We rent robot arms by the month to electronics, optics and medical device makers. Each unit is installed, run hard for two shifts a day, knocked about in transport and sent to the next customer. We need a six-axis robot arm for cleanrooms. It must be easy to clean, and our own technicians must be able to service it.

The arm bolts to our stands and runs from our existing six-axis controllers, which stand in their own cabinets. If power fails, every joint must hold its load. A technician must then be able to free one joint at a time. The two outside cables suffer most in rental, so they must be replaceable without disturbing the wiring inside the arm. Customers need fifteen free wires, Ethernet, a force sensor line and two 6 mm air lines near the wrist.

| Need | Target or limit |
|---|---|
| Volume | 300 a year |
| Reach, base axis to wrist centre | 1,400 mm |
| Payload | 8 kg, centre of mass within 50 mm of the tool face's centre |
| Joint speed | at least 150°/s; the three wrist joints 400°/s |
| Turning range | base ±200°, forearm roll ±180° |
| Repeatability | ±0.1 mm |
| Width across the arm | at most 260 mm |
| Mass without outside cables | at most 70 kg |
| Motors, rated together | 2,450 W at 200 V |
| Cleanliness | ISO 14644-1 Class 5 |
| Cost without controller | at most €14,000 |
| Stand | four M12 on a 160 mm square; two 8 mm pins 184 mm apart |
| Tool face | four M5 on a 31.5 mm circle; 12 mm H7 bore; 5 mm dowel hole 22 mm from centre |

---

**What the load asks of each joint**

1. The worst case is the arm stretched out level, with 8 kg held 50 mm beyond the tool face. I choose 100 mm from the base axis to J2, then two links of 650 mm, which makes 1,400 mm. The tool face lies 80 mm past J5.
   - The payload's moment at J2 is 8 × 9.81 × 1.43 = 112 N m. The links add about 175 N m by estimate, so J2 must hold about 290 N m.
   - J3 must hold about 100 N m: 61 from the payload and the rest from the forearm.
   - With the wrist bent, the load lies 130 mm off J4 and J5: 8 × 9.81 × 0.13 = 10.2 N m.
   - J6 sees 3.9 N m from a load 50 mm off its axis.

2. The 2,450 W are shared as 1,000, 750 and 400 W for J1 to J3 and 100 W for each wrist joint.

| Joint | Total ratio | Needed, N m | Rated / peak, N m | Speed at 6,000 rpm |
|---|---|---|---|---|
| J1 | 180 | acceleration only | 380 / 800 | 200°/s |
| J2 | 216 | 290 | 360 / 800 | 167°/s |
| J3 | 180 | 100 | 135 / 215 | 200°/s |
| J4 | 79.7 | about 11 | 16.6 / 50 | 450°/s |
| J5 | 80 | about 11 | 16.6 / 29 | 450°/s |
| J6 | 50 | 3.9 | 9.4 / 23 | 720°/s |

   J1 carries no weight moment. The stretched arm has about 37 kg m² by estimate, so 800 N m gives some 22 rad/s² before rotor inertia. Each motor has a spring-applied brake. At J2 it holds 2.39 × 216 = 516 N m against 290.

**Staying under 260 mm wide**

3. The shoulder and the upper arm end in forks. A one-sided joint would put two housings side by side, and at the arm root's 139 mm each they make 278 mm. In each fork the reducer lies in the moving link and is bolted to the left cheek. A steel sleeve in a thin ball bearing carries the link at the right one.

4. The motors lie beside their joints and drive through toothed belts. In line, J2's 137 mm motor and 53 mm reducer would take 190 mm of the width before any cheek or cover, and would fill the cable's way. With belts, the shoulder is 234 mm over its covers.

5. J5 and J6 have their motors across the wrist fork, one above the other. A 98 mm motor does not fit on the J6 axis, because only 68 mm lie between the back of the 92 mm wrist barrel and the J6 reducer. J6 is therefore driven by a cross shaft on the J5 axis and a pair of mitre gears. J5 motion also turns J6, and the controller corrects for that.

**Repeatability**

6. Strain wave reducers stand last in every drive. One arcminute of play in a planetary gear at J2 would be 0.4 mm at the tool face. Belt errors on J1 to J3 are divided by 120 at the joint.

7. The reducer bore and support seat of J2, J3 and J5 are each finished in one set-up, within 0.04 mm of one line on J2 and J3 and 0.03 mm on J5. The J2 and J3 sleeves have 0.2 mm of float, so they centre in their bearings before they are screwed down.

**Cables through four moving joints**

8. One internal harness of nineteen leads rises through the hollow J1 reducer. It crosses J2 and J3 through support sleeves with 70 and 52 mm bores. Nine leads go on through a 21.5 mm sleeve on the J4 axis. An outside hose pack would snag and shed particles.

9. The motor, lamp and wrist leads are tied behind the last joint that they cross. Slack runs take the twist: a turn in the base for J1, a loop in the elbow for J3 and a coil in the forearm for J4. The aim is no more than 360° of twist a metre.

10. The outside cables plug into two receptacles behind the rear plate and enter through a small sub-plate. Four screws free it, and the harness stays in place. The power cable's two earth leads are undone as well. A socket on the rear plate takes a unit that releases one brake at a time.

**Structure and cost at 300 a year**

11. Eight hollow links are sand cast in A356, with main walls of 4.5 to 8 mm. Die casting would need large tools, and steel cores cannot be drawn out of these closed hollows. Milling from solid would waste most of the billet. The cost limit decides for sand.

12. The upper arm is two castings, joined by four M8 bolts and two dowels. The root and its reducer can then go into the shoulder before the long part is fitted.

13. The side covers are PC-ABS mouldings, and each shape serves both sides. The connector hood is printed in PA12, because 300 a year would not pay for its tool.

**Clean outside, serviceable inside**

14. Covers seat on foam and steel plates on EPDM. O-rings and lip seals close the reducers, and an exhaust port lets a suction line draw air from the base. Most outside screws are nickel plated. J1 to J3 have grease ports; J4 and J5 are packed at overhaul.

**Overrun**

15. J2 and J3 have bolted stop blocks with polyurethane pads. On J3, 215 N m of drive and 100 N m of weight at 73.5 mm give 4.3 kN. On the 4.6 × 7 mm metal nose that is 133 MPa, below the yield of 6061-T6. The A356 lug bears the same and must be heat-treated to T6 (yield about 165 MPa; as cast, about 85). Two dowels take the blow off the bolts. The J2 stop, on two M10 without dowels, still needs its sum.

**Making**

- Castings: sand cast, machined and painted; the upper arm must be heat-treated to T6 before machining. Bosses have room for spot facing, and machined faces carry 2 mm of stock.
- Forearm flange and stop blocks: milled 6061.
- Plates and brackets: laser-cut steel. Painted covers have masked screw seats for earthing.
- Bearing flanges, sleeves and trunnion: turned C45. Input shafts: 42CrMo4 with ground journals.
- Pulleys: turned 6061, toothed on the mill and anodised.
- Tool flange: stainless 303. Cable sleeves: acetal.
- Gaskets and pads: die cut.
- Bought: motors, reducers, belts, bearings, seals, mitre gears, connectors and fasteners.

**Assembly and service**

1. Build the J1 reducer into the shoulder and lower it on the base. Add the J1 pulley, motor and belt.
2. Slide the arm root into the shoulder, then add the J2 input unit, sleeve, motor and belt.
3. Bolt on the upper arm and the J2 stop. Fit the elbow with its J4 drive and J3 stop, then the J3 drive.
4. Add forearm flange and forearm, then boards and saddles. Thread and tie the harness.
5. Fit the wrist fork. Shim the mitre gears as the wrist is built up, then fit the wrist drives.
6. Close the covers, fit the rear plate and calibrate at the drilled zero marks.

Belts are tensioned by sliding the slotted motor plates.

**Check against the brief**

- Reach: met, 1,400 mm.
- Payload: rated torque covers 8 kg at full stretch, but the duty is missed there. For heat, the controller holds mean torque to half of rated, 180 N m at J2 against 290. J3 to J5 fall short in the same way at their worst poses. Heavy loads need retracted pauses or slower cycles. Before an arm is rented out to keep 8 kg far out for long, the J2 to J5 motors must shed more heat, at J2 (290 / 180)² = 2.6 times as much. A better path through plate and casting has to be worked out and tested, and may add mass.
- Speed: met, 167°/s at the slowest joint and at least 450°/s at the wrist.
- Range: met, ±240° and ±200°, without a J1 stop. Where a cell needs one, it leaves the base less than a full turn, which misses ±200°. Such cells need a stop that travels some way with the lug; the model has none yet.
- Repeatability: to be tested.
- Width: met, 234 mm.
- Mass: met, 62 kg.
- Motor power: met, 2,450 W at 200 V.
- Cleanliness: to be tested.
- Cost: not costed; the parts list must be priced before release. Sand castings, shared covers and the printed hood serve it.
- Volume: the processes suit 300 a year.
- Stand: met, four M12 holes on a 160 mm square and 8 mm pin holes 184 mm apart.
- Tool face: met, four M5 on 31.5 mm, a 12 mm H7 bore and a 5 mm hole at 22 mm.
- Wrist services: met, 15-pin, Ethernet and force sensor sockets and two 6 mm air fittings.
- Holding and single release: met by the brakes (J3 1.27 × 180 = 229 N m against 100, J4 and J5 26 against 11, J6 16 against 3.9) and the release socket, which needs a separate release unit.
- Cable change: to be tested. The harness stays in, but the plugs and earth terminals lie deep behind the rear plate.
- Existing controllers: to be tested, as they must correct J6 for J5 and limit the torque. The buyer must first confirm that their amplifiers, encoder inputs and brake outputs suit these motors.
- Two-shift life: not shown. Reducer, bearing, belt and lead life must be worked out.
- Transport: not shown. Shock loads must be worked out, and the shipping bracket for the base's lugs isn't in the model yet.
- Cleaning and service: to be tested with wiping agents and the buyer's technicians.

Weak spots:

- The forearm hangs on the J4 output bearing alone. Weight puts about 80 N m on it against 187 allowed, so the controller must ease fast moves with heavy loads.
- The stops are meant to catch an overrun or a lowered arm, not a crash at full speed. J1 has only a lug for an optional stop. Before any arm goes to a customer, the J2 and J3 blocks and the cast faces they meet must be made strong enough to halt it with 8 kg at full speed, and so must a J1 stop, fitted wherever the cell doesn't fence off the full circle. They have to pass a test at that speed, and thicker pads may cost some range. The model still has the weaker J2 and J3 stops and only the lug for J1, and it lacks the better heat path for the J2 to J5 motors.
- Past J3's backward end the links come within an estimated 1.5 mm, so the stop's lug is milled there. The gap must be worked out with the castings' tolerances, and the faces cut back if they can touch.
- Screws in moulded covers take only 0.25 N m (M4) or 0.12 N m (M3), which technicians must respect.

design.py (build123d, millimetres) builds the pieces and their assembly, and ends with product, the parts list, where each made piece names the folder of its shop programs. Its other words: bodies: what moves as one, the first standing still; joins: how the copies of a body hold; joints: a tree, each at 0 in the pose drawn; couples: gears, screws, belts and cables; cables: drawn only; order: each copy with the way it comes from, and how far; show: about six seconds of the product at work; stands: false if it is held, hung or bolted down; mounted: what a wall, door or bench holds; yearly: how many are made in a year; spec: the ratings, loads, sizes and flows of such a product; drives: what moves each axis; tools: tool points with their payload; tolerances: datums, sizes and fits that matter, by piece. Part 1 of 6:

FILE: design.py
"""Six-axis cleanroom robot arm: 1400 mm reach, 8 kg payload."""
from functools import cache
from math import asin, atan2, cos, degrees, hypot, pi, radians, sin, sqrt
from types import SimpleNamespace as Sizes

from build123d import *


# ---------------------------------------------------------------- axes
J2_Y, J2_Z = 100, 472
UPPER_ARM_LENGTH = 650
J4_RISE = 30
FOREARM_LENGTH = 650
FLANGE_REACH = 80
J3_Z = J2_Z + UPPER_ARM_LENGTH
J4_Z = J3_Z + J4_RISE
J5_Y = J2_Y + FOREARM_LENGTH

# ---------------------------------------------------------------- shop standards
STOCK = 2  # on the machined faces of castings
BLEND = 3  # the radius in the inside corners of castings
SPOT_ROOM = 4  # a spot face reaches so far past its cast boss, all round
FIT, WIDE_FIT = 0.04, 0.1  # comes off a pilot or a sliding shaft; the second where the bore is milled and over 60 across
PILOT, RIM_ROOM = 0.015, 0.3  # the first comes off a pilot that centres a wave generator or a joint, js6; the second off a rim that must not centre
END_PLAY = 0.3  # behind the ring that floats
SHIM = 0.3  # behind the outer ring of a reducer's rear bearing; picked from 0.1 to 0.5, so that the input shaft keeps 0.02 of end play at most
LEAD_IN, EDGE_BREAK = 0.5, 0.3
GRIP, SEAT_GRIP = 0.011, 0.01  # on the journal under a tight inner ring, k5, and off the bore round a tight outer ring, M7; a place may name its own grip
SLIP = 0.02  # comes off a shaft under a pulley, or under an inner ring that slides or takes retaining compound
TRACK = 0.1  # comes off a journal where a seal's lip runs, so that the bearing passes over it
FLEX_ROOM, BRIM_ROOM = 1.5, 0.5  # between a rear flange and what flexes of the flexspline: its tube, and the brim inside the outer ring
REGISTER = 1.5  # a rear flange stands so far into the recess in the back of its reducer's outer ring
COVER_WALL, COVER_DRAFT, COVER_EAR = 2.5, 1.5, 3  # moulded covers; the ear lies under a screw's head
COVER_EDGE, COVER_ROOT, NOTCH_ROOT = 4.5, 1, 0.8  # radii: outside where two of their walls meet (one wall less inside), at a screw boss's root, and round its ear
GASKET, FOAM, GASKET_GAP = 1, 1.2, 0.8  # rubber under the steel plates and foam under the moulded covers as cut, and both as squeezed
CLEAR = {3: 3.4, 4: 4.5, 5: 5.5, 6: 6.6, 8: 9, 10: 11, 12: 13.5}
PITCH = {3: 0.5, 4: 0.7, 5: 0.8, 6: 1, 8: 1.25, 10: 1.5, 12: 1.75}
HEAD = {3: 5.5, 4: 7, 5: 8.5, 6: 10, 8: 13, 10: 16}  # ISO 4762

# ---------------------------------------------------------------- bought drive parts
BEARINGS = {"686": (6, 13, 5), "688": (8, 16, 5), "6901": (12, 24, 6), "6902": (15, 28, 7), "6003": (17, 35, 10), "6004": (20, 42, 12),
            "6806": (30, 42, 7), "6708": (40, 50, 6), "6811": (55, 72, 9), "6812": (60, 78, 10), "6816": (80, 100, 10)}
# Strain wave units. z = 0 is the face of the circular spline; the outer ring lies from -step to -length.
# cord: the flanges' O-rings, one in the circular spline's recess and one, with the bore face_ring, on the outer ring's back.
SIZE_40 = Sizes(size=40, d=170, spline_d=135, length=53, step=15, wave_d=100, pilot_d=106, recess=5, screw=6, spline_circle=122, spline_screws=16, ring_circle=158, ring_screws=12, cord=2, face_ring=140)
SIZE_25 = Sizes(size=25, d=110, spline_d=85, length=33, step=12, wave_d=62, pilot_d=66, recess=4, screw=4, spline_circle=77, spline_screws=16, ring_circle=102, ring_screws=12, cord=1.5, face_ring=89)
SIZE_20 = Sizes(size=20, d=90, spline_d=70, length=33.5, step=9, wave_d=50, pilot_d=54, recess=4, screw=3, spline_circle=62, spline_screws=16, ring_circle=84, ring_screws=12, cord=1.5, face_ring=73)
SIZE_17 = Sizes(size=17, d=80, spline_d=60, length=17, step=4, wave_d=42, pilot_d=46, recess=3, screw=3, spline_circle=54, spline_screws=12, ring_circle=74, ring_screws=8, cord=1, face_ring=63)
SIZE_14 = Sizes(size=14, face=72, flange_d=58, flange=(62, 68), body_d=44, body_end=44, neck_d=20, neck_end=22, output_d=36, circle=51, screws=6, ratio=50, ring=57, cord=1.5)
# Servo motors, ordered with short shafts and a flat. z = 0 is the flange face; stator, brake and encoder follow each other behind it.
MOTOR_1000 = Sizes(watts=1000, torque=3.18, frame=80, corner=52, flange=7, pilot_d=70, circle=90, screw=5, screws=4, shaft_d=19, shaft=30, stator=95, brake=25, encoder=22, rotor_d=42, grams=(2050, 750, 600, 150))
MOTOR_750 = Sizes(watts=750, torque=2.39, frame=80, corner=52, flange=7, pilot_d=70, circle=90, screw=5, screws=4, shaft_d=19, shaft=30, stator=90, brake=25, encoder=22, rotor_d=42, grams=(1750, 650, 600, 150))
MOTOR_400 = Sizes(watts=400, torque=1.27, frame=60, corner=40, flange=7, pilot_d=50, circle=70, screw=5, screws=4, shaft_d=14, shaft=22, stator=78, brake=26, encoder=22, rotor_d=30, grams=(900, 320, 400, 100))
MOTOR_100 = Sizes(watts=100, torque=0.32, frame=40, corner=27, flange=5, pilot_d=30, circle=46, screw=4, screws=2, shaft_d=8, shaft=17, stator=58, brake=22, encoder=18, rotor_d=19, grams=(320, 100, 200, 50))
# Timing belts: pitch, pitch line over the pulley's tips, groove depth, root and tip radius, thickness of the back, pulley flange, set screw and the mouth of its hole
HTD_5M = Sizes(name="5M", pitch=5, line=0.57, depth=2.1, groove=1.6, tip=0.5, back=1.7, flange=1.5, guard=2.5, set_screw=(5, 6), mouth=5.5)
HTD_3M = Sizes(name="3M", pitch=3, line=0.38, depth=1.2, groove=0.95, tip=0.25, back=1.2, flange=1, guard=1.8, set_screw=(3, 4), mouth=3)
# Behind each mitre gear lies a shim on a shoulder. It is picked from 0.3 to 0.7 to the measured housing, for 0.05 to 0.1 of backlash, and the teeth's thrust holds the gear on it.
MITRE = Sizes(module=1, teeth=20, face=4, back=20, hub_d=16, bore=8, shim=0.5, shoulder_d=10)
FLAT = 0.5  # depth of the flat under a set screw


def belt_stage(profile, teeth, length, belt, face, motor, stand, bore, hub=0):
    """A motor's belt stage: teeth of the motor's pulley and the driven one, the belt's length and width, the pulleys' face, the belt's middle over the motor's flange, the driven pulley's bore and the length of its clamp hub."""
    small, large = (n * profile.pitch / pi for n in teeth)
    spans = length - pi * (small + large) / 2
    centres = (spans + sqrt(spans**2 - 2 * (large - small) ** 2)) / 4
    return Sizes(profile=profile, teeth=teeth, length=length, belt=belt, face=face, motor=motor, stand=stand, bore=bore, hub=hub, centres=centres)


J1_STAGE = belt_stage(HTD_5M, (34, 51), 500, 15, 17, MOTOR_1000, 19, 53)
J2_STAGE = belt_stage(HTD_5M, (25, 45), 475, 15, 17, MOTOR_750, 20.5, 19)
J3_STAGE = belt_stage(HTD_5M, (20, 30), 470, 9, 11, MOTOR_400, 15, 14)
J4_STAGE = belt_stage(HTD_3M, (32, 50), 234, 9, 10, MOTOR_100, 11.5, 28, hub=9.5)
WRIST_STAGE = belt_stage(HTD_3M, (30, 30), 435, 6, 7, MOTOR_100, 13, 8)
CLAMP = Sizes(d=46, slit=1, screw_at=18.3, seat=5, notch=6)  # the slit hub of the J4 pulley, which grips the thin hollow shaft all round

# Each reducer between its two bearing flanges. web: the wall between the circular spline and its flange.
# A flange: its rim, its spigot, its bearing and which ring of that is tight, its lip seal, the cable sleeve's bore, the grease inlet and outlet
J1_GEAR = Sizes(unit=SIZE_40, ratio=-120, web=8, grams=(2300, 2000, 1100), hollow=46,
                front=Sizes(rim=5, bearing="6811", tight="inner", seal=(68, 8), outlet=(47, 0)), back=Sizes(rim=6, spigot=18, bearing="6811", tight="inner", seal=(68, 8), sleeve=44, inlet=(0, -42)))
# A keyed wave generator is clamped between its shaft's collar and the rear bearing's tight inner ring; end: the screw that draws them up, and its washer.
J2_GEAR = Sizes(unit=SIZE_40, ratio=-120, web=9, grams=(2300, 2000, 800), key=(6, 25), hub_d=19, collar=2, end=Sizes(d=6, length=12, washer=(6.6, 22, 2)),
                front=Sizes(rim=5, bearing="6004", tight="inner", seal=(32, 5), inlet=(-46, 0), outlet=(46, 0)), back=Sizes(rim=6, spigot=14, bearing="6003", tight="inner", well=6))
J3_GEAR = Sizes(unit=SIZE_25, ratio=-120, web=8, grams=(600, 520, 190), key=(5, 14), hub_d=14, collar=1.5, end=Sizes(d=5, length=10, washer=(5.3, 15, 1.2)),
                front=Sizes(rim=4, bearing="6902", tight="inner", seal=(24, 5), outlet=(28, 0)), back=Sizes(rim=3, spigot=10, bearing="6901", tight="inner", grip=0.007, well=4.5, inlet=(15, 12)))
# The J4 unit's output bearing carries the forearm alone: about 80 N m of weight, and the controller eases J1 to J3 by the load so that the sum stays within its 187 N m.
J4_GEAR = Sizes(unit=SIZE_20, ratio=51, web=6, grams=(380, 330, 180), hollow=25,
                front=Sizes(rim=7.5, bearing="6806", tight="inner", seal=(40, 4), sleeve=24), back=Sizes(rim=4.5, spigot=8, bearing="6806", tight="inner", seal=(40, 4)))
J5_GEAR = Sizes(unit=SIZE_17, ratio=-80, web=4, grams=(190, 170, 60), key=(2, 6), hub_d=7, collar=1,
                front=Sizes(rim=2.5, bearing="688", tight="outer", seal=(15, 3)), back=Sizes(rim=2, spigot=5, bearing="686", tight="inner", play=" MC5"))  # the wide play makes up for the tight journal
INLET_D, INLET_THREAD = 3.3, 8  # a grease port takes an M4 plug with thread sealant, and the outlet is opened while grease goes in; J4 and J5 are packed when built and at overhaul
PORTS = {"inlet": "grease plug screw", "outlet": "drain plug screw"}
SLEEVE_WALL, SLEEVE_BARB = 6, 0.35  # a flange's wall that a cable sleeve snaps through
# Support sleeves in the undriven cheeks: bearing, its outer face from the middle of the arm, bore in the cheek, flange, screws
# grip: off the seat in the aluminium link, which grows 0.03 more than the ring in 30 K. The bearings have C3 play and go into the link warmed to 80 C.
J2_SLEEVE = Sizes(bearing="6816", tight="outer", grip=0.06, face=69.5, pilot_d=86, bore=70, flange_d=116, flange=5, circle=102, screw=5, screws=6)
J3_SLEEVE = Sizes(bearing="6812", tight="outer", grip=0.05, face=68, pilot_d=66, bore=52, flange_d=88, flange=4, circle=78, screw=4, screws=6)
SLEEVE_FLOAT = 0.2  # a sleeve centres itself in its bearing before it is screwed down


def bearing_fit(place):
    """The journal, the seat and the width for a bearing. One ring is tight and the other slides, so the bearing keeps its play and no press goes through its balls."""
    d, outside, width = BEARINGS[place.bearing]
    return (d + getattr(place, "grip", GRIP), outside, width) if place.tight == "inner" else (d - SLIP, outside - getattr(place, "grip", SEAT_GRIP), width)


def circle_of(d, count, start=None):
    """Evenly spaced spots on a circle, half a step off the x axis unless start gives the first angle."""
    start = 180 / count if start is None else start
    return [polar(d / 2, start + k * 360 / count) for k in range(count)]


def polar(r, angle):
    return r * cos(radians(angle)), r * sin(radians(angle))


def corners(x, y, at=(0, 0)):
    return [(at[0] + i * x, at[1] + j * y) for i, j in ((1, 1), (-1, 1), (-1, -1), (1, -1))]


def both(*spots):
    """Each spot and its mirror image across x = 0."""
    return [(side * x, y) for x, y in spots for side in (1, -1)]


# ---------------------------------------------------------------- base
FOOT_W, FOOT_CUT, FOOT_H, FOOT_PAD_H = 200, 12, 20, 16
FOOT_BOLTS = corners(80, 80)  # four M12 on a 160 square
FOOT_STEPS, FOOT_STEP_D = corners(109, 80), 84  # the milled seats of their washers
FOOT_DOWELS, FOOT_DOWEL = both((92, 0)), (8, 12)  # two pins of the stand locate the robot
COLUMN_R, COLUMN_FOOT_R, COLUMN_KNEE, COLUMN_H, BASE_WALL = 91.5, 88.5, 175, 248, 7
BOX_W, BOX_END, BOX_FLOOR, BOX_TOP, BOX_STEP_Y, BOX_STEP_Z = 180, -216, 4, 231, -115, 246
HOLLOW = [(91, -122, 20, 134), (61, -96, 20, 84)]  # over the rear foot bolts: x, rear y, front y, top
LUG_X, LUG_Z, LUG_H, LUG_HOLES = 96, 149, 27, (30, -50)  # M12, for the shipping bracket
HATCH_X, HATCH_AT, HATCH_W, HATCH_D, HATCH_PITCH = 93, (9, 184), 40, 32, 15
J1_FACE_Z, J1_ROOM_D, J1_SPOT_D = 204, 173, 142
J1_PILOT_D, J1_LEAD_IN = SIZE_40.spline_d + 0.3, 1  # the circular spline drops into the first; the second lets the input flange's O-ring in
J1_BELT_Z = 174
BOTTOM_D, BOTTOM_RECESS, BOTTOM_OPENING, BOTTOM_SCREWS = 168, 6, 146, circle_of(157, 6)
REAR_OPENING = (156, 19, 220)  # width, bottom, top
REAR_SCREWS = both((84.5, 225), (84.5, 132), (84.5, 61.5), (84.5, 12), (35, 12)) + [(-5, 225)]
TOP_OPENING = (150, -204, -128)  # width, rear, front
TOP_SCREWS = both((82, -122), (82, -198)) + [(-15, -122), (-15, -210)]
J1_PLATE = Sizes(t=5, outline=(86, 152), corners=(6, 6), screw=5, slots=[(a, b) for a in (-8, 22) for b in (-68, 68)])
PANEL_T, LID_T = 2, 1.5
SUB_PLATE = Sizes(at=(-43.5, 90), w=65, h=86, screws=corners(28, 38, (-43.5, 90)))
GLANDS = [(-50, 109), (-50, 71)]
DATA_SOCKETS = [(-60, 210), (-32, 210)]
USER_SOCKET, BRAKE_SOCKET, EXHAUST = (-46, 181.5), (-45, 151), (35, 165)
AIR_UNIONS = [(-64, 32), (-27.5, 32)]
DSUB_PITCH, DSUB_WINDOW, DSUB_SHELL = 33.3, (28.8, 11.4), (27.5, 10.7)  # DA-15 to IEC 60807: jack posts, panel cut-out, rear shell
JACK_THREAD, JACK_FLATS = (2.85, 0.635), 4.75  # 4-40 UNC
BRAKE_SOCKET_PITCH = 38
BASE_BOSS_W = 9  # across the bosses of the cable bracket and the holder, little thicker than the wall that feeds them
CLINCH_HOLE = 5.4  # for an M4 self-clinching nut
EARTH_BOSS, EARTH_STUD = Sizes(at=(67, -194), z=205, w=10, face_d=15), (-21, 90)  # the stud lies under the sub-plate
# The controller's cables plug into two receptacles on a holder behind the connector plate. The pairs lie flat and mate along x, and the plugs pass the window under the sub-plate
HOLDER = Sizes(y=-187, t=3, at=(42.5, 87), w=69, h=126, screws=[(71, 32), (71, 140)])
POWER_PAIR, SIGNAL_PAIR = Sizes(at=(35, 134), length=52, tail=7), Sizes(at=(35, 44), length=38, tail=6)  # the middle of the mouth; tail: each of the two sleeves of cores from the gland
PAIR = Sizes(high=14, receptacle=18, foot=9, nose=9, plug=15, screws=[(-22.5, -11), (-22.5, 11)])

# ---------------------------------------------------------------- shoulder
TABLE_Z, TABLE_TOP, SHOULDER_WALL = 251, 326, 7
# A cheek: radius and distance of its round ends, its lean, and across the arm its inner face, the reducer's face, the pocket's floor, the pads and the rim; lead is the hole for the gyro's lead.
SHOULDER_CHEEK = Sizes(r=75, length=150, waist=150, lean=35, inner=74, face=73, floor=81, pad=82, rim=102.5, wall=5, cover=117, crown=(27, 5), edge=6,
                       screws=[(a, b) for a in (0, 150) for b in (-69, 69)], lead=(100, 31))
CHEEK_BOSS_D = 13  # round each screw of a cheek's cover; the gasket lies on it
SKIRT = Sizes(z=274, rear=-94, flat=40, half=77, side=-69)
CENTRE_SEAT = 57  # from the cheek's middle line
CENTRE_COVER = Sizes(half=72, ridge=357, top=(-20, 417), end=38, screws=[(0, -96), *both((63, -54), (62, 31))])
J1_LUG = Sizes(half=15, front=107, knee=268, blend=12)
J2_LUG = Sizes(inner=86, outer=111, angle=-44.2, face=90)  # on the left cheek's back, for the J2 stop; its angle is from down the cheek
J2_LANDING = Sizes(level=63.3, face=95)  # a flat across the waist of that cheek's front, for the stop's other end
SHOULDER_MOUNTS = Sizes(x=-81, rise=2, single=(0,), double=(-140, -152), corner=2)  # for cable ties, up the left cheek's back from J2
J2_PLATE = Sizes(t=5, outline=(86, 118), corners=(16, 16), screw=5, slots=corners(20, 51))
SCALLOP_D, INLET_WAY_D = 16, 12  # in the J2 input flange, and in the floor over the J1 grease plug
ROOT_SWEEP = -123  # where the arm root's front face looks when J2 is past its forward stop, and its rear face past the other
J2_WINDOW, CABLE_WINDOW_2 = (86, 85), (184, 44, 64)

# ---------------------------------------------------------------- upper arm, about J2
ROOT_R, ROOT_HALF, ROOT_WALL = 88, 69.5, 8
SEAM_AT, SEAM_TILT, SEAM_HALF, SEAM_FLANGE = (-10, 94.5), 10, 71, 16
SEAM_BOLTS, SEAM_DOWELS = corners(58.5, 59), [(-35, 61), (35, -61)]
# The stop block, with angles from +y. Its front end runs from the heel along the slope, and so lies flat on the cheek's landing; its rear end is radial, like the lug that it meets.
STOP = Sizes(inner=85, outer=111, face=87, circle=95, bolts=(67, 125), heel=66.3, slope=11.5, sole=30.5, toe=56, rear=130.5, relief=(92, 128), pad=(18, 12.5, 6))
# z, tilt, rear, front, half width, where the corner lies (x, and its step back from front and rear), and how far the outside flares past the facets
ARM_ROWS = [(70, 0, -80, 67, 69, 68, 1.5, 6), (110, 0, -80, 60, 68.5, 67.5, 1.5, 6), (150, 0, -79, 51, 63, 57, 2.5, 3), (190, 0, -78.5, 43, 58.5, 46, 8, 0),
            (230, 0, -78, 40, 57.5, 40.5, 14, 0), (270, 0, -78, 39, 57, 38.5, 16, 0), (310, 0, -78, 39, 57.5, 41.5, 14, 0), (350, 3, -78.5, 39, 60, 48, 8, 4),
            (386, 6, -79, 39, 64.5, 60, 3, 7), (423, 10, -80, 39, 71, 70, 1.5, 7)]
ARM_ROOM_ROWS = [*ARM_ROWS[:7], (350, 3, -80, 40.5, 60, 48, 4.5, 0), (386, 6, -80, 40, 65, 62, 0.5, 0),
                 (423, 10, -80, 40.5, 71.5, 71, 0.5, 0)]  # the room follows the flare, so that the corners stay as thin as the wall
# Flat facets on the rear and the front, as (y, z); they run out in a V on the waist's crest.
ARM_FACETS = ([(-81.5, 60), (-80, 180), (-80, 420)], [(70.5, 60), (45, 185), (45, 250), (41, 300), (40, 441)])
ARM_WALL, ARM_CREST, ARM_COLLAR = 6, 0.33, 10  # crest: the share of its step that a face has lost half way to the corner
ARM_NECK = Sizes(half=68.5, step=1.2, rear=-83, knee=465, top=533)  # between the collar and the cheeks
ARM_HEAD = [(46, 450), (30, 529), (-66, 529), (-91, 450)]
ARM_SCOOPS = [((39, 440), 107, 130), ((-82, 470), 60, 110)]  # where each starts, its slope from +y, its radius
ARM_CHEEK = Sizes(r=59, length=158, waist=None, lean=8.5, inner=72, face=71, floor=77.5, pad=79, rim=94.5, wall=5, cover=107, crown=(12, 3), edge=5,
                  screws=[(a, b) for a in (0, 145) for b in (-53, 53)], lead=(132, 0))
ARM_MOUNTS = Sizes(x=-80, rise=1.5, single=(11, -7), double=(-106, -116), corner=5)  # for cable ties, up the left cheek's back from J3
J3_LUG = Sizes(inner=61.5, outer=76, angles=(-101, -92), face=62.5, foot=(-50, -14, 500))  # inside the left cheek, for the J3 stop; a rib runs from it down to its foot
J3_LUG_CUTTER = 16  # the lug's rear face is milled, for the forearm has little room past that end of the range
J3_PLATE = Sizes(t=5, outline=(64, 88), corners=(4, 19), screw=4, slots=[(a, b) for a in (-21, 4) for b in (-38, 38)])
J3_WINDOW, CABLE_WINDOW_3 = (70, 65), (173, 40, 56)

# ---------------------------------------------------------------- elbow, about J3
ELBOW_HALF, ELBOW_TOP, ELBOW_FRONT, ELBOW_WALL, BARREL_R = 61, 89, 97, 5, 60
TOP_CHAMFER = (22, 28)
ELBOW_ROWS = [(-90, -61, 10, 14), (22, -61, 10, 14), (51, -47, 18, 22), (70, -29, 22, 28)]  # y, underside, its chamfer
ELBOW_SEAT, ELBOW_SEAT_TILT = 62, 12
ELBOW_COVER = Sizes(r=108, reach=98, half=60.5, ends=(-75, 77), screws=both((52, -61), (46, 56)))
ELBOW_LID = Sizes(y=16, w=74, length=92, opening=(54, 66), screws=both((32, -23), (32, 16), (32, 55)))
LAMP_AT = (17, -7)
# The J3 stop block on the elbow's left side, with angles from +y; both of its ends are radial. Two dowels take the blow, and the bolts only hold it down
# bed: the cast pad that it stands on. Each end is a metal nose, and beside it a notch from which a rubber pad stands proud
J3_STOP = Sizes(inner=61, outer=76, seat=61.5, face=70.5, circle=68.5, screws=(-16, 42), dowels=(1, 25), dowel_hole=(6.05, 6.3), counterbore=(9.5, 5.2), ends=(-29, 55.8), bed=(-22.3, 48.3),
                nose=5, chamfer=1, notch=5.2, notch_r=2.5, pad=(7, 8, 6), pad_circle=65)
J4_FACE_Y, J4_BELT_Y, J4_MOTOR_X, J4_POST_D = 106, 33.5, 12, 10
J4_PLATE = Sizes(t=4, outline=(40, 66), corners=(4, 4), screw=4, slots=[(0, -27), (0, 27)])

# ---------------------------------------------------------------- forearm, about the J4 axis at J3
FOREARM_FLANGE = Sizes(back=98.5, front=107, boss_d=84, relief_d=92, relief=3, bevel_d=128)  # beyond bevel_d its corners are cut back, to pass the upper arm
FOREARM_END, FOREARM_WALL, FOREARM_BOLTS, FOREARM_EAR = 420, 5, corners(43, 42), 7
# y, half width, half height, half of the flat top, half of the flat side, edge radius
FOREARM_ROWS = [(105, 61, 59, 39, 31, 8), (158, 58, 56, 36, 29, 10), (211, 54.5, 52.5, 31, 26, 14), (264, 50, 48.5, 25, 22, 22), (317, 46, 46, 21, 20, 30),
                (370, 50, 49, 25, 23, 22), (423, 60.5, 57, 36, 30, 10)]
# The flutes along its corners: y, and x and z of the flute's own corner
FLUTE_ROWS, FLUTE_R, FLUTE_END = [(100, 35, 34), (158, 34.5, 33.5), (211, 33, 32), (264, 30.5, 29.5), (317, 28.5, 27.5), (370, 31, 30), (423, 38, 37)], 4, 404
BOLT_SEAT_CUTTER, M5_WASHER = 6, (5.3, 10, 1)  # ISO 7089
FOREARM_PADS = [(187, 56), (395, 55)]  # y and height of the valve mounts
FOREARM_HATCH = Sizes(y=178, z=-56, tilt=3.5, w=54, length=104, opening=(32, 78), screws=corners(21, 45))
WRIST_BOLTS, WRIST_PILOT_D = corners(49, 18), 76
CLOCKING = Sizes(d=5, length=10, pressed=6, root=(52, 0), end=(49, 0))  # a pin at each end of the forearm, in a slot of its mate
CLOCKING_SLOT = CLOCKING.length - CLOCKING.pressed + 0.5

# ---------------------------------------------------------------- wrist, about J5
FORK = Sizes(rear=-230, shoulder=-215, half=40.2, high=52, r=48, step=-112, gap=32, face=31, crotch=-50, wall=4.5, window=(-210, -124))
FORK_POCKET = Sizes(floor=-221, d=20, w=11)  # a slot from the side for the head and washer of each bolt
FORK_SCREWS = [(-203, 45), (-203, -45), (-83, 42), (-83, -42), (0, 42), (0, -42), (42, 0)]
WRIST_COVER = Sizes(flat=51.5, bulge=73, step=-110, toe=-44, wall=2, flank=6, brow=4, edge=3.5, socket=(61.5, -23))
WRIST_MOTOR_Z, WRIST_BELT_X = 21, 44
WRIST_PLATE = Sizes(t=4, outline=(72, 40), corners=(15, 15), notch=(11, 6.5), screw=4, slots=[(-29, 0), (29, 0)])
WRIST_R, WRIST_HALF, NOSE_R, NOSE_END = 46, 30, 32, 73
WRIST_LUG = Sizes(w=23.5, length=31.5, y=25, high=44, holes=[*both((6, 38.5)), (0, -38.5)])  # for a camera plate; M4 in their front faces
TRUNNION = Sizes(bearing="6708", tight="inner", seat=33, spigot_d=24, spigot=20.5, collar_d=42.5, face=40, circle=31, screws=4, ring=27.5, cord=1.5)
CROSS_BEARING = Sizes(bearing="688", tight="outer", seats=(20.5, 34))  # two of them carry the J6 cross shaft in the trunnion
TOOL_FLANGE = Sizes(d=62, t=6.5, hub_d=42, bore=12, circle=31.5, screw_circle=26, dowel=22, pin=9.5)
# The mitre gears' chamber is shut by three O-rings: on the trunnion's spigot, on the J6 reducer's body, and this one on the back of the J5 output flange
CHAMBER = Sizes(face_ring=57, cord=1, opening=53, neck_d=22)
# Its grease ports under the wrist: the inlet ends just below the mesh, the outlet near the floor
MITRE_PORTS = Sizes(spots=[(9, 9), (9, -9)], mouths=(-13, -34), face=-43.5, boss_d=10, seat_d=9)
HOOD = Sizes(half=29, rear=-214, front=-181, high=17.5, wall=3, screws=both((25, -207), (25, -188)), seat=(-215, -175), pad=62)  # its seat on the fork is milled
AIR_ELBOWS, AIR_BOSS = both((35, -147)), 8  # the boss takes an M5 fitting from each side

# ---------------------------------------------------------------- boards
BOARD_T, BOARD_RISE, BOARD_BOSS_D = 1.6, 3, 7
GYRO_BOARD = Sizes(w=26, h=44, holes=[(0, -17.5), (0, 17.5)])
CONTROL_BOARD = Sizes(w=44, h=48, holes=corners(17.5, 19.5))
BATTERY_BOARD = Sizes(w=34, h=56, holes=[(-12, -23.5), (12, 23.5)])
GYRO_AT, CONTROL_AT, SADDLE_AT, BATTERY_AT, CELL_AT = 86, 88, 117, 141, (158, 48)  # along the cheeks

# ---------------------------------------------------------------- cable ties
LAY, LAY_GAP = 6.2, 1.5  # from lead to lead; a flat lay is two halves, each this far from its middle and under a tie of its own
BASE_ROWS, SHOULDER_ROWS, ARM_LEAD_ROWS = 5, 4, 3  # pairs of leads in a half
J2_LEAD_POST, J3_LEAD_POST, ELBOW_POST = Sizes(at=(20, -48), z=274), (201, 0), Sizes(at=(24, 64), y=-34, turn=-45, lay=(4, 3))
SADDLE = Sizes(w=16, length=11, high=7, floor=2, tunnel=4.2, lay=14.5)  # lay: the middle of the leads over its seat
TIE_T, TIE_W = 1.1, 4.6
# The angles in the base and the forearm. slots: where the ties pass the leg, each by its place along the bend and its width.
BASE_TIE_EDGE, FOREARM_LAY = LAY_GAP + BASE_ROWS * LAY + TIE_T / 2, 20.2
CABLE_BRACKET = Sizes(at=(-55.5, 92), y=-124, t=1.5, length=78, foot=23, leg=23, tie=14, screw=4, screws=[(-14, -25), (-14, 25)], slots=[(-BASE_TIE_EDGE, 3), (0, 4), (BASE_TIE_EDGE, 3)])
FOREARM_BRACKET = Sizes(y=370, lug=(22, 9), t=1.5, length=30, foot=20, leg=23, tie=14, screw=3, screws=[(-13, -6), (-13, 6)], slots=both(((FOREARM_LAY + TIE_T) / 2, 2)))

# ---------------------------------------------------------------- planes to sketch on
CUT, KEEP = Mode.SUBTRACT, Mode.INTERSECT
PLAN = Plane.XY  # x, y; levels are z
SIDE = Plane.YZ  # y, z; levels are x
REAR = Plane.XZ  # x, z; levels are -y
FRONT = Plane((0, 0, 0), (-1, 0, 0), (0, 1, 0))  # -x, z; levels are y


def leaning(at, lean):
    """A cheek's plane: x runs from the joint down the cheek, levels are across the arm."""
    return Plane((0, *at), (0, -sin(radians(lean)), -cos(radians(lean))), (1, 0, 0))


def sloping(at, angle):
    """A face that runs across the arm, through (y, z), and looks that many degrees from +y toward +z."""
    return Plane((0, *at), (1, 0, 0), (0, *polar(1, angle)))


CHEEK_2 = leaning((J2_Y, J2_Z), SHOULDER_CHEEK.lean)
CHEEK_2_BACK = sloping((J2_Y, J2_Z), 180 - SHOULDER_CHEEK.lean)
CHEEK_3 = leaning((0, UPPER_ARM_LENGTH), ARM_CHEEK.lean)
CHEEK_3_BACK = sloping((0, UPPER_ARM_LENGTH), 180 - ARM_CHEEK.lean)
J3_LUG_BACK = sloping((0, UPPER_ARM_LENGTH), J3_LUG.angles[0] - 90)
CENTRE = sloping(tuple(CHEEK_2.from_local_coords((SHOULDER_CHEEK.length, -CENTRE_SEAT)))[1:], 180 - SHOULDER_CHEEK.lean)
SEAM = sloping(SEAM_AT, 90 + SEAM_TILT)
COLLAR = sloping((0, ARM_ROWS[-1][0]), 90 + ARM_ROWS[-1][1]).offset(ARM_COLLAR)
ELBOW_BACK = sloping(polar(ELBOW_SEAT, 180 - ELBOW_SEAT_TILT), 180 - ELBOW_SEAT_TILT)
HATCH = sloping((FOREARM_HATCH.y, FOREARM_HATCH.z), FOREARM_HATCH.tilt - 90)
J4_AXIS = FRONT.shift_origin((0, 0, J4_RISE))
FOREARM_LUG = Plane((0, FOREARM_BRACKET.y, FOREARM_LAY / 2), (0, 0, -1), (0, 1, 0))  # the face that the forearm's cable bracket stands on
J1_MOTOR_Z = J1_BELT_Z - J1_STAGE.stand
J4_MOTOR_AT = (J4_MOTOR_X, J4_RISE - sqrt(J4_STAGE.centres**2 - J4_MOTOR_X**2))
WRIST_TILT = degrees(asin(WRIST_MOTOR_Z / WRIST_STAGE.centres))
WRIST_MOTOR_Y = -sqrt(WRIST_STAGE.centres**2 - WRIST_MOTOR_Z**2)

# ---------------------------------------------------------------- origin marks
# Two drilled dots stand side by side across each joint at its zero. They tell the motor's turn; the controller keeps the encoder's angle within it.
MARK_D, MARK_DEPTH = 2, 1


def mark(point, out):
    return Plane(point, z_dir=out)


MARKS = {
    "Base": [mark((*polar(COLUMN_R, 45), COLUMN_H - 5), (1, 1, 0))],
    "Shoulder": [mark((*polar(COLUMN_R, 45), TABLE_Z + 5), (1, 1, 0)), mark((SHOULDER_CHEEK.inner + 4, J2_Y, J2_Z + SHOULDER_CHEEK.r), (0, 0, 1))],
    "Upper arm root": [mark((ROOT_HALF, 0, SHOULDER_CHEEK.r + 5), (1, 0, 0))],
    "Upper arm": [mark((ARM_CHEEK.inner + 4, ARM_CHEEK.r, UPPER_ARM_LENGTH), (0, 1, 0))],
    "Elbow": [mark((ELBOW_HALF, BARREL_R + 4, 0), (1, 0, 0)), mark((0, ELBOW_FRONT - 4, ELBOW_TOP), (0, 0, 1))],
    "Forearm flange": [mark((0, FOREARM_ROWS[0][2], FOREARM_FLANGE.back + 4), (0, 1, 0))],
    "Wrist fork": [mark((FORK.gap + 4, *polar(FORK.r, 45)), (0, 1, 1))],
    "Wrist housing": [mark((WRIST_HALF - 4, *polar(WRIST_R, 45)), (0, 1, 1)), mark((0, NOSE_END - 8, NOSE_R), (0, 0, 1))],
    "Tool flange": [mark((0, TOOL_FLANGE.d / 2, FLANGE_REACH - TOOL_FLANGE.t / 2), (0, 1, 0))],
}


# ================================================================ sketches and features
def outline(points, radius=0):
    """A polygon, with all corners rounded if a radius is given."""
    with BuildSketch() as sketch:
        with BuildLine():
            Polyline(*points, close=True)
        make_face()
        if radius:
            fillet(sketch.vertices(), radius)
    return sketch.sketch


def mirrored(half, radius=0):
    """A polygon from its right half, given from the bottom up."""
    return outline([*half, *[(-x, y) for x, y in half[::-1] if x]], radius)


def panel(w, h, radius=0, at=(0, 0)):
    return outline(corners(w / 2, h / 2, at), radius)


def slot(a, b, width):
    with BuildSketch() as sketch:
        SlotCenterPoint(((a[0] + b[0]) / 2, (a[1] + b[1]) / 2), b, width)
    return sketch.sketch


def disc(d):
    with BuildSketch() as sketch:
        Circle(d / 2)
    return sketch.sketch


def pierced(shape, spots, d, radius=0):
    """A sketch less a round at each spot; where a round breaks its edge, the corners take the radius."""
    with BuildSketch() as sketch:
        add(shape)
        with Locations(*spots):
            Circle(d / 2, mode=CUT)
        if radius:
            fillet([v for v in sketch.vertices() if any(abs(hypot(v.X - x, v.Y - y) - d / 2) < 0.01 for x, y in spots) and shape.wire().distance_to(v) < 0.01], radius)
    return sketch.sketch


def hexagon(across_flats):
    return outline(circle_of(across_flats / cos(pi / 6), 6, 0))


def shifted(spots, by):
    return [(x + by[0], y + by[1]) for x, y in spots]


def prism(sketch, plane, start, end, mode=Mode.ADD):
    """Extrudes a sketch between two levels of a plane."""
    extrude(plane.offset(start) * sketch, end - start, dir=plane.z_dir, mode=mode)


def rounds(plane, spots, d, start, end, mode=Mode.ADD):
    """A round boss at each spot, between two levels of a plane."""
    with Locations(*[plane * Pos(*spot, (start + end) / 2) for spot in spots]):
        Cylinder(d / 2, abs(end - start), mode=mode)


def holes(plane, spots, d, start, end):
    """A hole at each spot; a tapped one is drawn at its major diameter."""
    rounds(plane, spots, d, start, end, CUT)


def blend(where=None, radius=BLEND):
    """Rounds the corners that the last feature made with the body, or those of them that pass a test."""
    fillet([edge for edge in edges(Select.NEW) if not where or where(edge.center())], radius)


def boss(sketch, plane, floor, top, mode=Mode.ADD):
    """Extrudes a sketch from a flat floor, with a blend round its foot."""
    height, ground = abs(top - floor), panel(2000, 2000)
    with BuildPart() as part:
        prism(ground, PLAN, -1, 0)
        prism(sketch, PLAN, -1, height + BLEND + 1)
        blend(lambda at: at.Z > -0.5)
        prism(ground, PLAN, 0, height, KEEP)
    add(plane.offset(floor) * (part.part if top > floor else part.part.mirror(PLAN)), mode=mode)


def round_bosses(plane, spots, d, floor, top, mode=Mode.ADD):
    for spot in spots:
        boss(Pos(spot) * disc(d), plane, floor, top, mode)


def hollow(sketch, plane, start, end, floors, mode=Mode.ADD):
    """Extrudes a sketch between two levels, and rounds its edges at those that are floors."""
    with BuildPart() as part:
        prism(sketch, PLAN, start, end)
        fillet([edge for level in floors for edge in part.edges().filter_by_position(Axis.Z, level - 0.01, level + 0.01)], BLEND)
    add(plane * part.part, mode=mode)


def turned(profile, plane=PLAN, mode=Mode.ADD, radius=0):
    """Revolves a profile of (radius, level) about a plane's normal; a cast one has its corners rounded."""
    section = outline(profile)
    if radius:
        section = section.face().fillet_2d(radius, [corner for corner in section.vertices() if corner.X > 0.1])
    revolve(Plane(plane.origin, plane.x_dir, -plane.y_dir) * section, Axis(plane.origin, plane.z_dir), mode=mode)


def bored(plane, mouth, *steps, lead_in=LEAD_IN):
    """A stepped bore from the level of its mouth, with a lead-in; each step is (diameter, level of its floor)."""
    way = 1 if steps[0][1] > mouth else -1
    r = steps[0][0] / 2
    profile = [(0, mouth), (r + lead_in, mouth), (r, mouth + way * lead_in), (r, steps[0][1])]
    for (_, level), (d, floor) in zip(steps, steps[1:]):
        profile += [(d / 2, level), (d / 2, floor)]
    turned([*profile, (0, steps[-1][1])], plane, CUT)


ORIGIN = [(0, 0)]


def origin_marks(piece):
    for plane in MARKS[piece]:
        holes(plane, ORIGIN, MARK_D, -MARK_DEPTH, 1)


def clocking_slot(spot):
    """The ends of a slot that points at its joint's axis, so that the pin in it only clocks."""
    return shifted([polar(way, degrees(atan2(spot[1], spot[0]))) for way in (-0.5, 0.5)], spot)


def cheek_outline(cheek, inset=0):
    """Two round ends, joined by straights or by hollow arcs."""
    r = cheek.r - inset
    if not cheek.waist:
        return slot((0, 0), (cheek.length, 0), 2 * r)
    rise = sqrt((cheek.r + cheek.waist) ** 2 - (cheek.length / 2) ** 2)
    x, y = polar(r, degrees(atan2(rise, cheek.length / 2)))
    with BuildSketch() as sketch:
        with BuildLine():
            ThreePointArc((x, y), (-r, 0), (x, -y))
            ThreePointArc((cheek.length - x, -y), (cheek.length + r, 0), (cheek.length - x, y))
            for side in (1, -1):
                ThreePointArc((x, side * y), (cheek.length / 2, side * (rise - cheek.waist - inset)), (cheek.length - x, side * y))
        make_face()
    return sketch.sketch


def cheek_pocket(cheek):
    """What lies within a cheek's rim and screw bosses."""
    return pierced(cheek_outline(cheek, cheek.wall), cheek.screws, CHEEK_BOSS_D, BLEND + 0.5)


def octagon(half_w, bottom, top, low, high):
    """A section with chamfered corners; low and high are the chamfers' width and height."""
    return mirrored([(half_w - low[0], bottom), (half_w, bottom + low[1]), (half_w, top - high[1]), (half_w - high[0], top)])


def spline_spots(unit):
    return circle_of(unit.spline_circle, unit.spline_screws)


def ring_spots(unit):
    return circle_of(unit.ring_circle, unit.ring_screws)


def ring_seat(gear):
    """How far behind the circular spline's face the link's seat lies."""
    return gear.unit.length + gear.back.rim


def way_d(unit):
    """The bore that a flange's spigot passes in a casting, on its way into the circular spline."""
    return unit.pilot_d + (WIDE_FIT if unit.pilot_d > 60 else 0)


def tie_spots(along, rows):
    """The middles of the two halves of a flat lay."""
    return [(along, side * (LAY_GAP + rows * LAY / 2)) for side in (1, -1)]


def board_spots(board, along):
    return shifted(board.holes, (along, 0))


# ================================================================ castings
# Each has a body (its outside as cast, with stock on the faces to be machined) and a room (what its core leaves hollow)
# Cheeks, ribs, lugs and bosses meet their bodies in blends. A few short corners at small bosses and on the forearm's inside have none
def side_hollow(side, grown=0):
    """The hollow over a rear foot bolt."""
    with BuildPart() as part:
        loft([SIDE.offset(side * (x - grown)) * panel(front - rear + 2 * grown, top + grown + 40, 12 + grown, ((front + rear) / 2, (top + grown - 40) / 2))
              for x, rear, front, top in HOLLOW], ruled=True)
    return part.part


def base_box(inset=0):
    """The rear box, or with an inset the room in it."""
    end = BOX_END + (12 if inset else -STOCK)
    top = BOX_TOP + (-10 if inset else STOCK)
    with BuildPart() as part:
        profile = [(0, BOX_FLOOR + inset), (end, BOX_FLOOR + inset), (end, top)]
        profile += [(BOX_STEP_Y + inset, top), (BOX_STEP_Y + inset, BOX_STEP_Z - inset), (0, BOX_STEP_Z - inset)]
        prism(outline(profile), SIDE, inset - BOX_W / 2, BOX_W / 2 - inset)
        if inset:
            fillet(part.edges(), 4)
        else:
            fillet(part.edges().filter_by(Axis.X).sort_by_distance((0, BOX_STEP_Y, top))[0], BLEND)
        add([side_hollow(side, inset) for side in (1, -1)], mode=CUT)
        if inset:
            blend(lambda at: at.Z < BOX_FLOOR + inset + 0.1 and at.Y < -COLUMN_R)
        else:
            blend(lambda at: abs(at.X) > BOX_W / 2 - 0.1, 8)
    return part.part


@cache
def base_body():
    half, cut = FOOT_W / 2, FOOT_W / 2 - FOOT_CUT
    with BuildPart() as hatch:
        rounds(PLAN.rotated((0, 0, 90)), ORIGIN, 2 * COLUMN_R - 1, LUG_Z + 9, BOX_TOP)
        extrude(SIDE.offset(80) * panel(HATCH_W + 0.5, HATCH_W + 0.5, 4, HATCH_AT), HATCH_X + STOCK - 80, taper=1.5)
        blend()
    with BuildPart() as part:
        add(base_box())
        boss(disc(2 * COLUMN_R) & panel(BOX_W - 2 * BLEND - 1, COLUMN_R, 0, (0, -COLUMN_R / 2 - 20)), PLAN, BOX_STEP_Z, COLUMN_H + STOCK)
        turned([(0, 0), (COLUMN_FOOT_R - 0.5, 0), (COLUMN_R, COLUMN_KNEE), (COLUMN_R, COLUMN_H + STOCK), (0, COLUMN_H + STOCK)], PLAN.rotated((0, 0, 90)))
        blend(lambda at: BOX_FLOOR < at.Z < HOLLOW[0][3] - 5, 8)
        prism(mirrored([(cut, -half), (half, -cut), (half, cut), (cut, half)]), PLAN, -STOCK, FOOT_H)
        blend()
        for side in (1, -1):
            extrude(SIDE.offset(side * 72) * slot(*[(y, LUG_Z) for y in LUG_HOLES], LUG_H + 1), LUG_X + STOCK - 72, dir=(side, 0, 0), taper=1.5)
            blend()
        add(hatch.part)
    return part.part


@cache
def base_room():
    web = (J1_FACE_Z - J1_GEAR.web - STOCK, J1_FACE_Z + STOCK)
    wall, bore = BOX_W / 2 - BASE_WALL + 1, J1_ROOM_D / 2 - STOCK
    rear_w, rear_low, rear_high = REAR_OPENING
    top_w, top_rear, top_front = TOP_OPENING
    with BuildSketch() as drum:  # the wall round the J1 reducer, where it meets the box's sides
        Circle(COLUMN_R + 2)
        add([panel(20, 140, 0, (side * (wall + 10), 0)) for side in (1, -1)])
        fillet([v for v in drum.vertices() if abs(v.X) < wall + 1 and 30 < abs(v.Y) < 60], BLEND + 1)
    with BuildPart() as part:
        add(base_box(BASE_WALL - 1))
        prism(panel(2 * COLUMN_R, 2 * COLUMN_R), PLAN, -10, FOOT_H, CUT)
        blend()
        boss(drum.sketch, PLAN, BOX_STEP_Z - BASE_WALL + 1, web[0], CUT)
        blend(lambda at: at.Z < web[0] + 0.1)
        turned([(0, FOOT_H), (BOTTOM_OPENING / 2, FOOT_H), (COLUMN_FOOT_R - BASE_WALL, FOOT_H + 10), (COLUMN_R - BASE_WALL, web[0] - 5), (COLUMN_R - BASE_WALL - 5, web[0]), (0, web[0])],
               PLAN.rotated((0, 0, -90)))
        rounds(PLAN, ORIGIN, BOTTOM_OPENING, -30, FOOT_H)
        rounds(PLAN, ORIGIN, SIZE_40.pilot_d - 2 * STOCK, *web)
        hollow(disc(2 * bore), PLAN, web[1], COLUMN_H + 30, [web[1]])
        prism(panel(rear_w, rear_high - rear_low, 6, (0, (rear_high + rear_low) / 2)), REAR, -BOX_END - 20, -BOX_END + 30)
        prism(panel(top_w, top_front - top_rear, 8, (0, (top_front + top_rear) / 2)), PLAN, BOX_TOP - 20, COLUMN_H + 30)
        for side in (1, -1):  # ledges for the J1 motor plate, and metal behind the lugs' threads
            prism(panel(30, 46, 4, (side * 75, -J1_STAGE.centres - 7)), PLAN, J1_MOTOR_Z - 14, J1_MOTOR_Z + STOCK, CUT)
            blend()
            holes(SIDE, [(LUG_HOLES[0], LUG_Z)], 24, side * 68, side * 95)
            blend()
            round_bosses(SIDE, [(LUG_HOLES[1], LUG_Z)], 24, side * wall, side * 68, CUT)
        boss(panel(EARTH_BOSS.w, 10 + STOCK, 1, (EARTH_BOSS.at[1], EARTH_BOSS.z - 4)), SIDE, wall, EARTH_BOSS.at[0] - EARTH_BOSS.w / 2, CUT)
        for x, z in bracket_spots():
            prism(slot((x, z), (-BOX_W / 2, z), BASE_BOSS_W), REAR, -CABLE_BRACKET.y - 17, -CABLE_BRACKET.y, CUT)
        for x, z in HOLDER.screws:
            boss(panel(12, BASE_BOSS_W, 1.5, (HOLDER.y + 6, z)), SIDE, wall, x - 5.5, CUT)
    return part.part


def bracket_spots():
    return shifted(CABLE_BRACKET.screws, CABLE_BRACKET.at)


def hatch_spots():
    return corners(HATCH_PITCH, HATCH_PITCH, HATCH_AT)


def j1_ledge_outline():
    return panel(160, 84, 25, (0, -J1_STAGE.centres - 12))


def j1_plate_spots():
    return [(across, -J1_STAGE.centres - along) for along, across in J1_PLATE.slots]

def make_base():
    web = J1_FACE_Z - J1_GEAR.web
    with BuildPart() as part:
        add(base_body())
        add(base_room(), mode=CUT)
        # from below: the foot with its bolts and dowels, and the seat of the bottom plate
        prism(panel(FOOT_W + 2, FOOT_W + 2), PLAN, -STOCK, 0, CUT)
        holes(PLAN, ORIGIN, BOTTOM_D, 0, BOTTOM_RECESS)
        holes(PLAN, BOTTOM_SCREWS, 4, BOTTOM_RECESS, BOTTOM_RECESS + 8)
        holes(PLAN, FOOT_STEPS, FOOT_STEP_D, FOOT_PAD_H, FOOT_H + 1)
        holes(PLAN, FOOT_BOLTS, CLEAR[12], 0, FOOT_PAD_H)
        holes(PLAN, FOOT_DOWELS, FOOT_DOWEL[0], 0, FOOT_DOWEL[1])
        # from above: the J1 reducer's seat, the lid's seat, the motor's ledges and the earth point
        holes(PLAN, ORIGIN, 2 * COLUMN_R + 2, COLUMN_H, COLUMN_H + STOCK)
        bored(PLAN, COLUMN_H, (J1_ROOM_D, J1_FACE_Z + STOCK + 3))
        bored(PLAN, J1_FACE_Z + STOCK, (J1_PILOT_D, J1_FACE_Z))
        holes(PLAN, ORIGIN, J1_SPOT_D, web - STOCK, web)
        bored(PLAN, web, (way_d(SIZE_40), J1_FACE_Z), lead_in=J1_LEAD_IN)
        holes(PLAN, spline_spots(SIZE_40), CLEAR[6], web, J1_FACE_Z)
        prism(panel(BOX_W + 2, 110, 0, (0, BOX_STEP_Y - 56)), PLAN, BOX_TOP, BOX_TOP + STOCK + BLEND, CUT)
        holes(PLAN, TOP_SCREWS, 4, BOX_TOP - 7.5, BOX_TOP)
        prism(j1_ledge_outline(), PLAN, J1_MOTOR_Z, J1_MOTOR_Z + STOCK, CUT)
        holes(PLAN, j1_plate_spots(), 5, J1_MOTOR_Z - 14, J1_MOTOR_Z)
        holes(PLAN, [EARTH_BOSS.at], EARTH_BOSS.face_d, EARTH_BOSS.z, EARTH_BOSS.z + STOCK)
        holes(PLAN, [EARTH_BOSS.at], 4, EARTH_BOSS.z - 10, EARTH_BOSS.z)
        # from the rear: the connector plate's seat, and the threads of cable bracket and connector holder
        holes(REAR, bracket_spots(), 4, -CABLE_BRACKET.y - 8, -CABLE_BRACKET.y)
        holes(REAR, HOLDER.screws, 4, -HOLDER.y - 8, -HOLDER.y)
        prism(panel(BOX_W + 2, 2 * COLUMN_H), REAR, -BOX_END, -BOX_END + STOCK, CUT)
        holes(REAR, REAR_SCREWS, 4, -BOX_END - 7.5, -BOX_END)
        # from the sides: lugs and maintenance hatch
        for side in (1, -1):
            prism(panel(140, LUG_H + 2, 0, (sum(LUG_HOLES) / 2, LUG_Z)), SIDE, side * LUG_X, side * (LUG_X + STOCK), CUT)
            holes(SIDE, [(y, LUG_Z) for y in LUG_HOLES], 12, side * (LUG_X - 18), side * LUG_X)
        prism(panel(HATCH_W + 2, HATCH_W, 0, HATCH_AT), SIDE, HATCH_X, HATCH_X + STOCK, CUT)
        holes(SIDE, [HATCH_AT], HATCH_D, 76, HATCH_X)
        holes(SIDE, hatch_spots(), 3, HATCH_X - 5.5, HATCH_X)
        origin_marks("Base")
    return part.part


def cheek(sizes, plane, side, start):
    """One cheek of a fork as cast, with 1 degree of draft, still without its pocket."""
    with BuildPart() as part:
        extrude(cheek_outline(sizes), sizes.rim + STOCK - start, taper=1)
    placed = plane.offset(start) * part.part
    return placed if side > 0 else placed.mirror(SIDE)


def cheek_room(sizes, plane, side, flange_d, bore_d, window, bosses, plate_screws=()):
    """The pocket of a cheek, with its bearing pad, board bosses and window, and either ribs or two pads for a motor plate."""
    floor, pad = side * sizes.floor, side * (sizes.pad + STOCK)
    with BuildPart() as part:
        hollow(cheek_pocket(sizes), plane, floor, side * (sizes.rim + 20), [floor])
        round_bosses(plane, ORIGIN, flange_d - 3, floor, pad, CUT)
        round_bosses(plane, bosses, BOARD_BOSS_D, floor, pad + side * BOARD_RISE, CUT)
        for across in (-1, 1):
            if plate_screws:
                boss(slot(*[spot for spot in plate_screws if across * spot[1] > 0], 12), plane, floor, pad, CUT)
            else:
                boss(slot(*[(sizes.length * along, across * (sizes.r * 0.62 - 2)) for along in (0.38, 0.68)], 5), plane, floor, side * (sizes.pad + 3.5), CUT)
        rounds(plane, ORIGIN, bore_d - 2 * STOCK, side * (sizes.face - STOCK - 1), side * (sizes.rim + 5))
        prism(window, plane, side * 55, side * (sizes.rim + 5))
    return part.part


def machine_cheeks(sizes, plane, gear, sleeve, plate, motor_at, boards):
    """Rims, pads, bores and holes of both cheeks of a fork: the reducer on the left, the support sleeve on the right."""
    for side in (1, -1):
        prism(cheek_outline(sizes, -1), plane, side * sizes.rim, side * (sizes.rim + STOCK), CUT)
        holes(plane, sizes.screws, 4, side * (sizes.rim - 8), side * sizes.rim)
        holes(plane, [sizes.lead], 6, side * (sizes.inner - 9), side * sizes.floor)
        holes(plane, boards[side], BOARD_BOSS_D + 2 * SPOT_ROOM, side * (sizes.pad + BOARD_RISE), side * (sizes.pad + BOARD_RISE + STOCK))
        holes(plane, boards[side], 3, side * (sizes.pad + BOARD_RISE - 6), side * (sizes.pad + BOARD_RISE))
    prism(pad_outline(sizes, front_flange_d(gear.unit) + 4), plane, -sizes.pad - STOCK - BLEND, -sizes.pad, CUT)
    holes(plane, ORIGIN, spline_face_d(gear.unit), -sizes.face, -sizes.face + STOCK)
    bored(plane, -sizes.pad, (way_d(gear.unit), -sizes.face))
    holes(plane, spline_spots(gear.unit), CLEAR[gear.unit.screw], -sizes.pad, -sizes.face)
    prism(Pos(motor_at, 0) * plate_outline(plate, 1.5), plane, -sizes.pad - STOCK - BLEND, -sizes.pad, CUT)
    holes(plane, shifted(plate.slots, (motor_at, 0)), plate.screw, -sizes.pad, plate_thread(sizes, plate) - sizes.pad)
    holes(plane, ORIGIN, sleeve.flange_d + 4, sizes.pad, sizes.pad + STOCK + BLEND)
    bored(plane, sizes.pad, (sleeve.pilot_d, sizes.inner))
    holes(plane, circle_of(sleeve.circle, sleeve.screws), sleeve.screw, sizes.inner, sizes.pad)


def plate_thread(sizes, plate):
    """A motor plate's holes are tapped right through the cheek."""
    return sizes.pad - sizes.inner + 2.1 * PITCH[plate.screw]


def front_flange_d(unit):
    return unit.spline_circle + HEAD[unit.screw] + 3


def spline_boss_d(unit):
    return unit.spline_d + 2


def spline_face_d(unit):
    """The face that is cut over the boss for a circular spline."""
    return spline_boss_d(unit) + 2 * SPOT_ROOM


def plate_outline(plate, grown=0):
    """A motor plate's outline; x runs along the belt."""
    x, y = (size / 2 + grown for size in plate.outline)
    near, far = (cut + 0.6 * grown for cut in plate.corners)
    half = [(-x, y - near), (near - x, y), (x - far, y), (x, y - far)]
    return outline([*half, *[(a, -b) for a, b in half[::-1]]], 3 + grown)


def pad_outline(sizes, d):
    """A spot face in a cheek's pocket, which keeps clear of the cover's screw bosses."""
    with BuildSketch() as sketch:
        Circle(d / 2)
        with Locations(*sizes.screws):
            Circle(7, mode=CUT)
        if len(sketch.vertices()) > 1:
            fillet([v for v in sketch.vertices() if abs(v.Y) > 1], 4.5)
    return sketch.sketch


def shoulder_boards():
    return {1: board_spots(CONTROL_BOARD, CONTROL_AT) + board_spots(BATTERY_BOARD, BATTERY_AT) + [CELL_AT] + tie_spots(SADDLE_AT, SHOULDER_ROWS), -1: board_spots(GYRO_BOARD, GYRO_AT)}


def mount_spots(mounts):
    return [(mounts.x, up) for up in mounts.single + mounts.double]


def cable_mounts(mounts, plane, floor):
    """The low bosses on a cheek's back: round ones, and a long one with two threads."""
    *singles, a, b = mount_spots(mounts)
    top = floor + mounts.rise
    for shape in [*(Pos(spot) * disc(11) for spot in singles), panel(11, a[1] - b[1] + 10, mounts.corner, (mounts.x, (a[1] + b[1]) / 2))]:
        prism(shape, plane, floor - 4, top + BLEND)
        blend()
    prism(panel(40, 500, 0, (mounts.x, 0)), plane, top, top + BLEND, CUT)


def centre_outline(inset=0):
    """The centre cover's footprint on its seat; y runs up the slope."""
    tip, side = ((y - CENTRE.origin.Y) / CENTRE.y_dir.Y for y in (SKIRT.rear, SKIRT.side - 3))
    half = CENTRE_COVER.half - inset
    return mirrored([(SKIRT.flat - 1.5 - inset / 2, tip + 3.5 + inset), (half - 1, side + 3 + inset / 2), (half, CENTRE_COVER.end - inset)], 10 - inset)


def centre_seat_outline():
    """What is milled of the seat: between the cheeks, and wider below them."""
    half = SHOULDER_CHEEK.inner - 1
    return mirrored([(half + 20, -130), (half + 20, -52), (half, -52), (half, CENTRE_COVER.end + 8)], 8.5)


def shoulder_skirt():
    with BuildPart() as part:
        prism(mirrored([(SKIRT.flat, SKIRT.rear), (SKIRT.half, SKIRT.side), (SKIRT.half, 0)], 4), PLAN, SKIRT.z - BLEND, CENTRE_COVER.ridge)
        split(bisect_by=CENTRE.offset(STOCK), keep=Keep.BOTTOM)
        turned([(COLUMN_R - 0.1, TABLE_Z), (130, TABLE_Z), (130, SKIRT.z), (COLUMN_R - 0.1, SKIRT.z)], PLAN, CUT, BLEND)
    return part.part


def j1_lug():
    """The nose on the shoulder's foot that meets the optional J1 stop."""
    lug = J1_LUG
    with BuildSketch() as plan:
        Circle(COLUMN_R - 0.1)
        add(panel(2 * lug.half, lug.front, 4, (0, lug.front / 2)))
        fillet([v for v in plan.vertices() if COLUMN_R - 3 < v.Y < COLUMN_R], lug.blend)
    with BuildPart() as part:
        prism(plan.sketch, PLAN, TABLE_Z - STOCK, TABLE_TOP)
        prism(outline([(80, 0), (lug.front + 5, 0), (lug.front + 5, lug.knee - 10), (80, lug.knee + 2 * (lug.front - 80))]), SIDE, -60, 60, KEEP)
    return part.part


def bridge_outline(inset=0):
    """What joins the shoulder's cheeks, from the side: it lies under the arm root's sweep, a flat top and the centre cover's seat."""
    faces = [(shifted([polar(ROOT_R + 3 + inset, ROOT_SWEEP)], (J2_Y, J2_Z))[0], ROOT_SWEEP + 180), ((0, CENTRE_COVER.top[1] - inset), 90),
             (tuple(CENTRE.offset(-inset or STOCK).origin)[1:], 180 - SHOULDER_CHEEK.lean)]
    with BuildSketch() as sketch:
        add(panel(500, 400, 0, (0, 400)))
        for at, angle in faces:
            with Locations(at):
                Rectangle(900, 900, angle, align=(Align.MAX, Align.CENTER), mode=KEEP)
        fillet(sketch.vertices(), BLEND + 1)
    return sketch.sketch


@cache
def shoulder_body():
    c = SHOULDER_CHEEK
    with BuildPart() as part:
        prism(cheek_outline(c), CHEEK_2, 6 - c.inner, c.inner - 6)
        add([cheek(c, CHEEK_2, side, c.inner - 6) for side in (1, -1)])
        cable_mounts(SHOULDER_MOUNTS, CHEEK_2_BACK, c.r)
        turned([(0, TABLE_Z - 30), (COLUMN_R, TABLE_Z - 30), (COLUMN_R, TABLE_TOP - 4), (COLUMN_R - 12, TABLE_TOP + 6), (0, TABLE_TOP + 6)], PLAN.rotated((0, 0, -90)), radius=8)
        blend()
        split(bisect_by=PLAN.offset(TABLE_Z - STOCK), keep=Keep.TOP)
        hollow(panel(600, 500, 10, (50, 500)) - bridge_outline(), SIDE, -c.inner, c.inner, [-c.inner, c.inner], CUT)
        round_bosses(CHEEK_2, ORIGIN, spline_boss_d(SIZE_40), -c.inner, -c.face + STOCK)
        add([shoulder_skirt(), j1_lug()])
        prism(outline([(70, 334), (94, 334), (94, 340), (86, 372), (70, 372)]), SIDE, -c.inner, c.inner)  # front cross bar
        blend(lambda at: abs(at.X) < 1 and at.Z < 335)
        prism(outline([polar(J2_LUG.inner - 6, J2_LUG.angle), polar(J2_LUG.outer, J2_LUG.angle), (90, -73), (99, -56)], 1.5), CHEEK_2, -J2_LUG.face, -c.inner)
        blend(lambda at: at.X < -c.inner - 0.1)
        prism(panel(c.length / 3, 4, 0, (c.length / 2, J2_LANDING.level - 2)), CHEEK_2, -J2_LANDING.face, -c.inner - BLEND)
    return part.part


def table_room():
    """The room in the shoulder's round foot, over the J1 reducer; its roof follows the foot's bevel, so that the wall stays even."""
    floor, wall, half = J1_FACE_Z + ring_seat(J1_GEAR) + 8, COLUMN_R - SHOULDER_WALL, SHOULDER_CHEEK.inner
    with BuildPart() as part:
        turned([(0, floor), (66, floor), (71, floor + 5), (71, floor + 12), (wall, floor + 18), (wall, TABLE_TOP - 7), (wall - 14, TABLE_TOP + 6), (0, TABLE_TOP + 6)],
               PLAN.rotated((0, 0, -90)), radius=BLEND + 1)
        prism(panel(2 * half, 400), PLAN, TABLE_Z, TABLE_TOP + 10, KEEP)
        blend()
        split(bisect_by=CENTRE.offset(-SHOULDER_WALL), keep=Keep.BOTTOM)
    return part.part
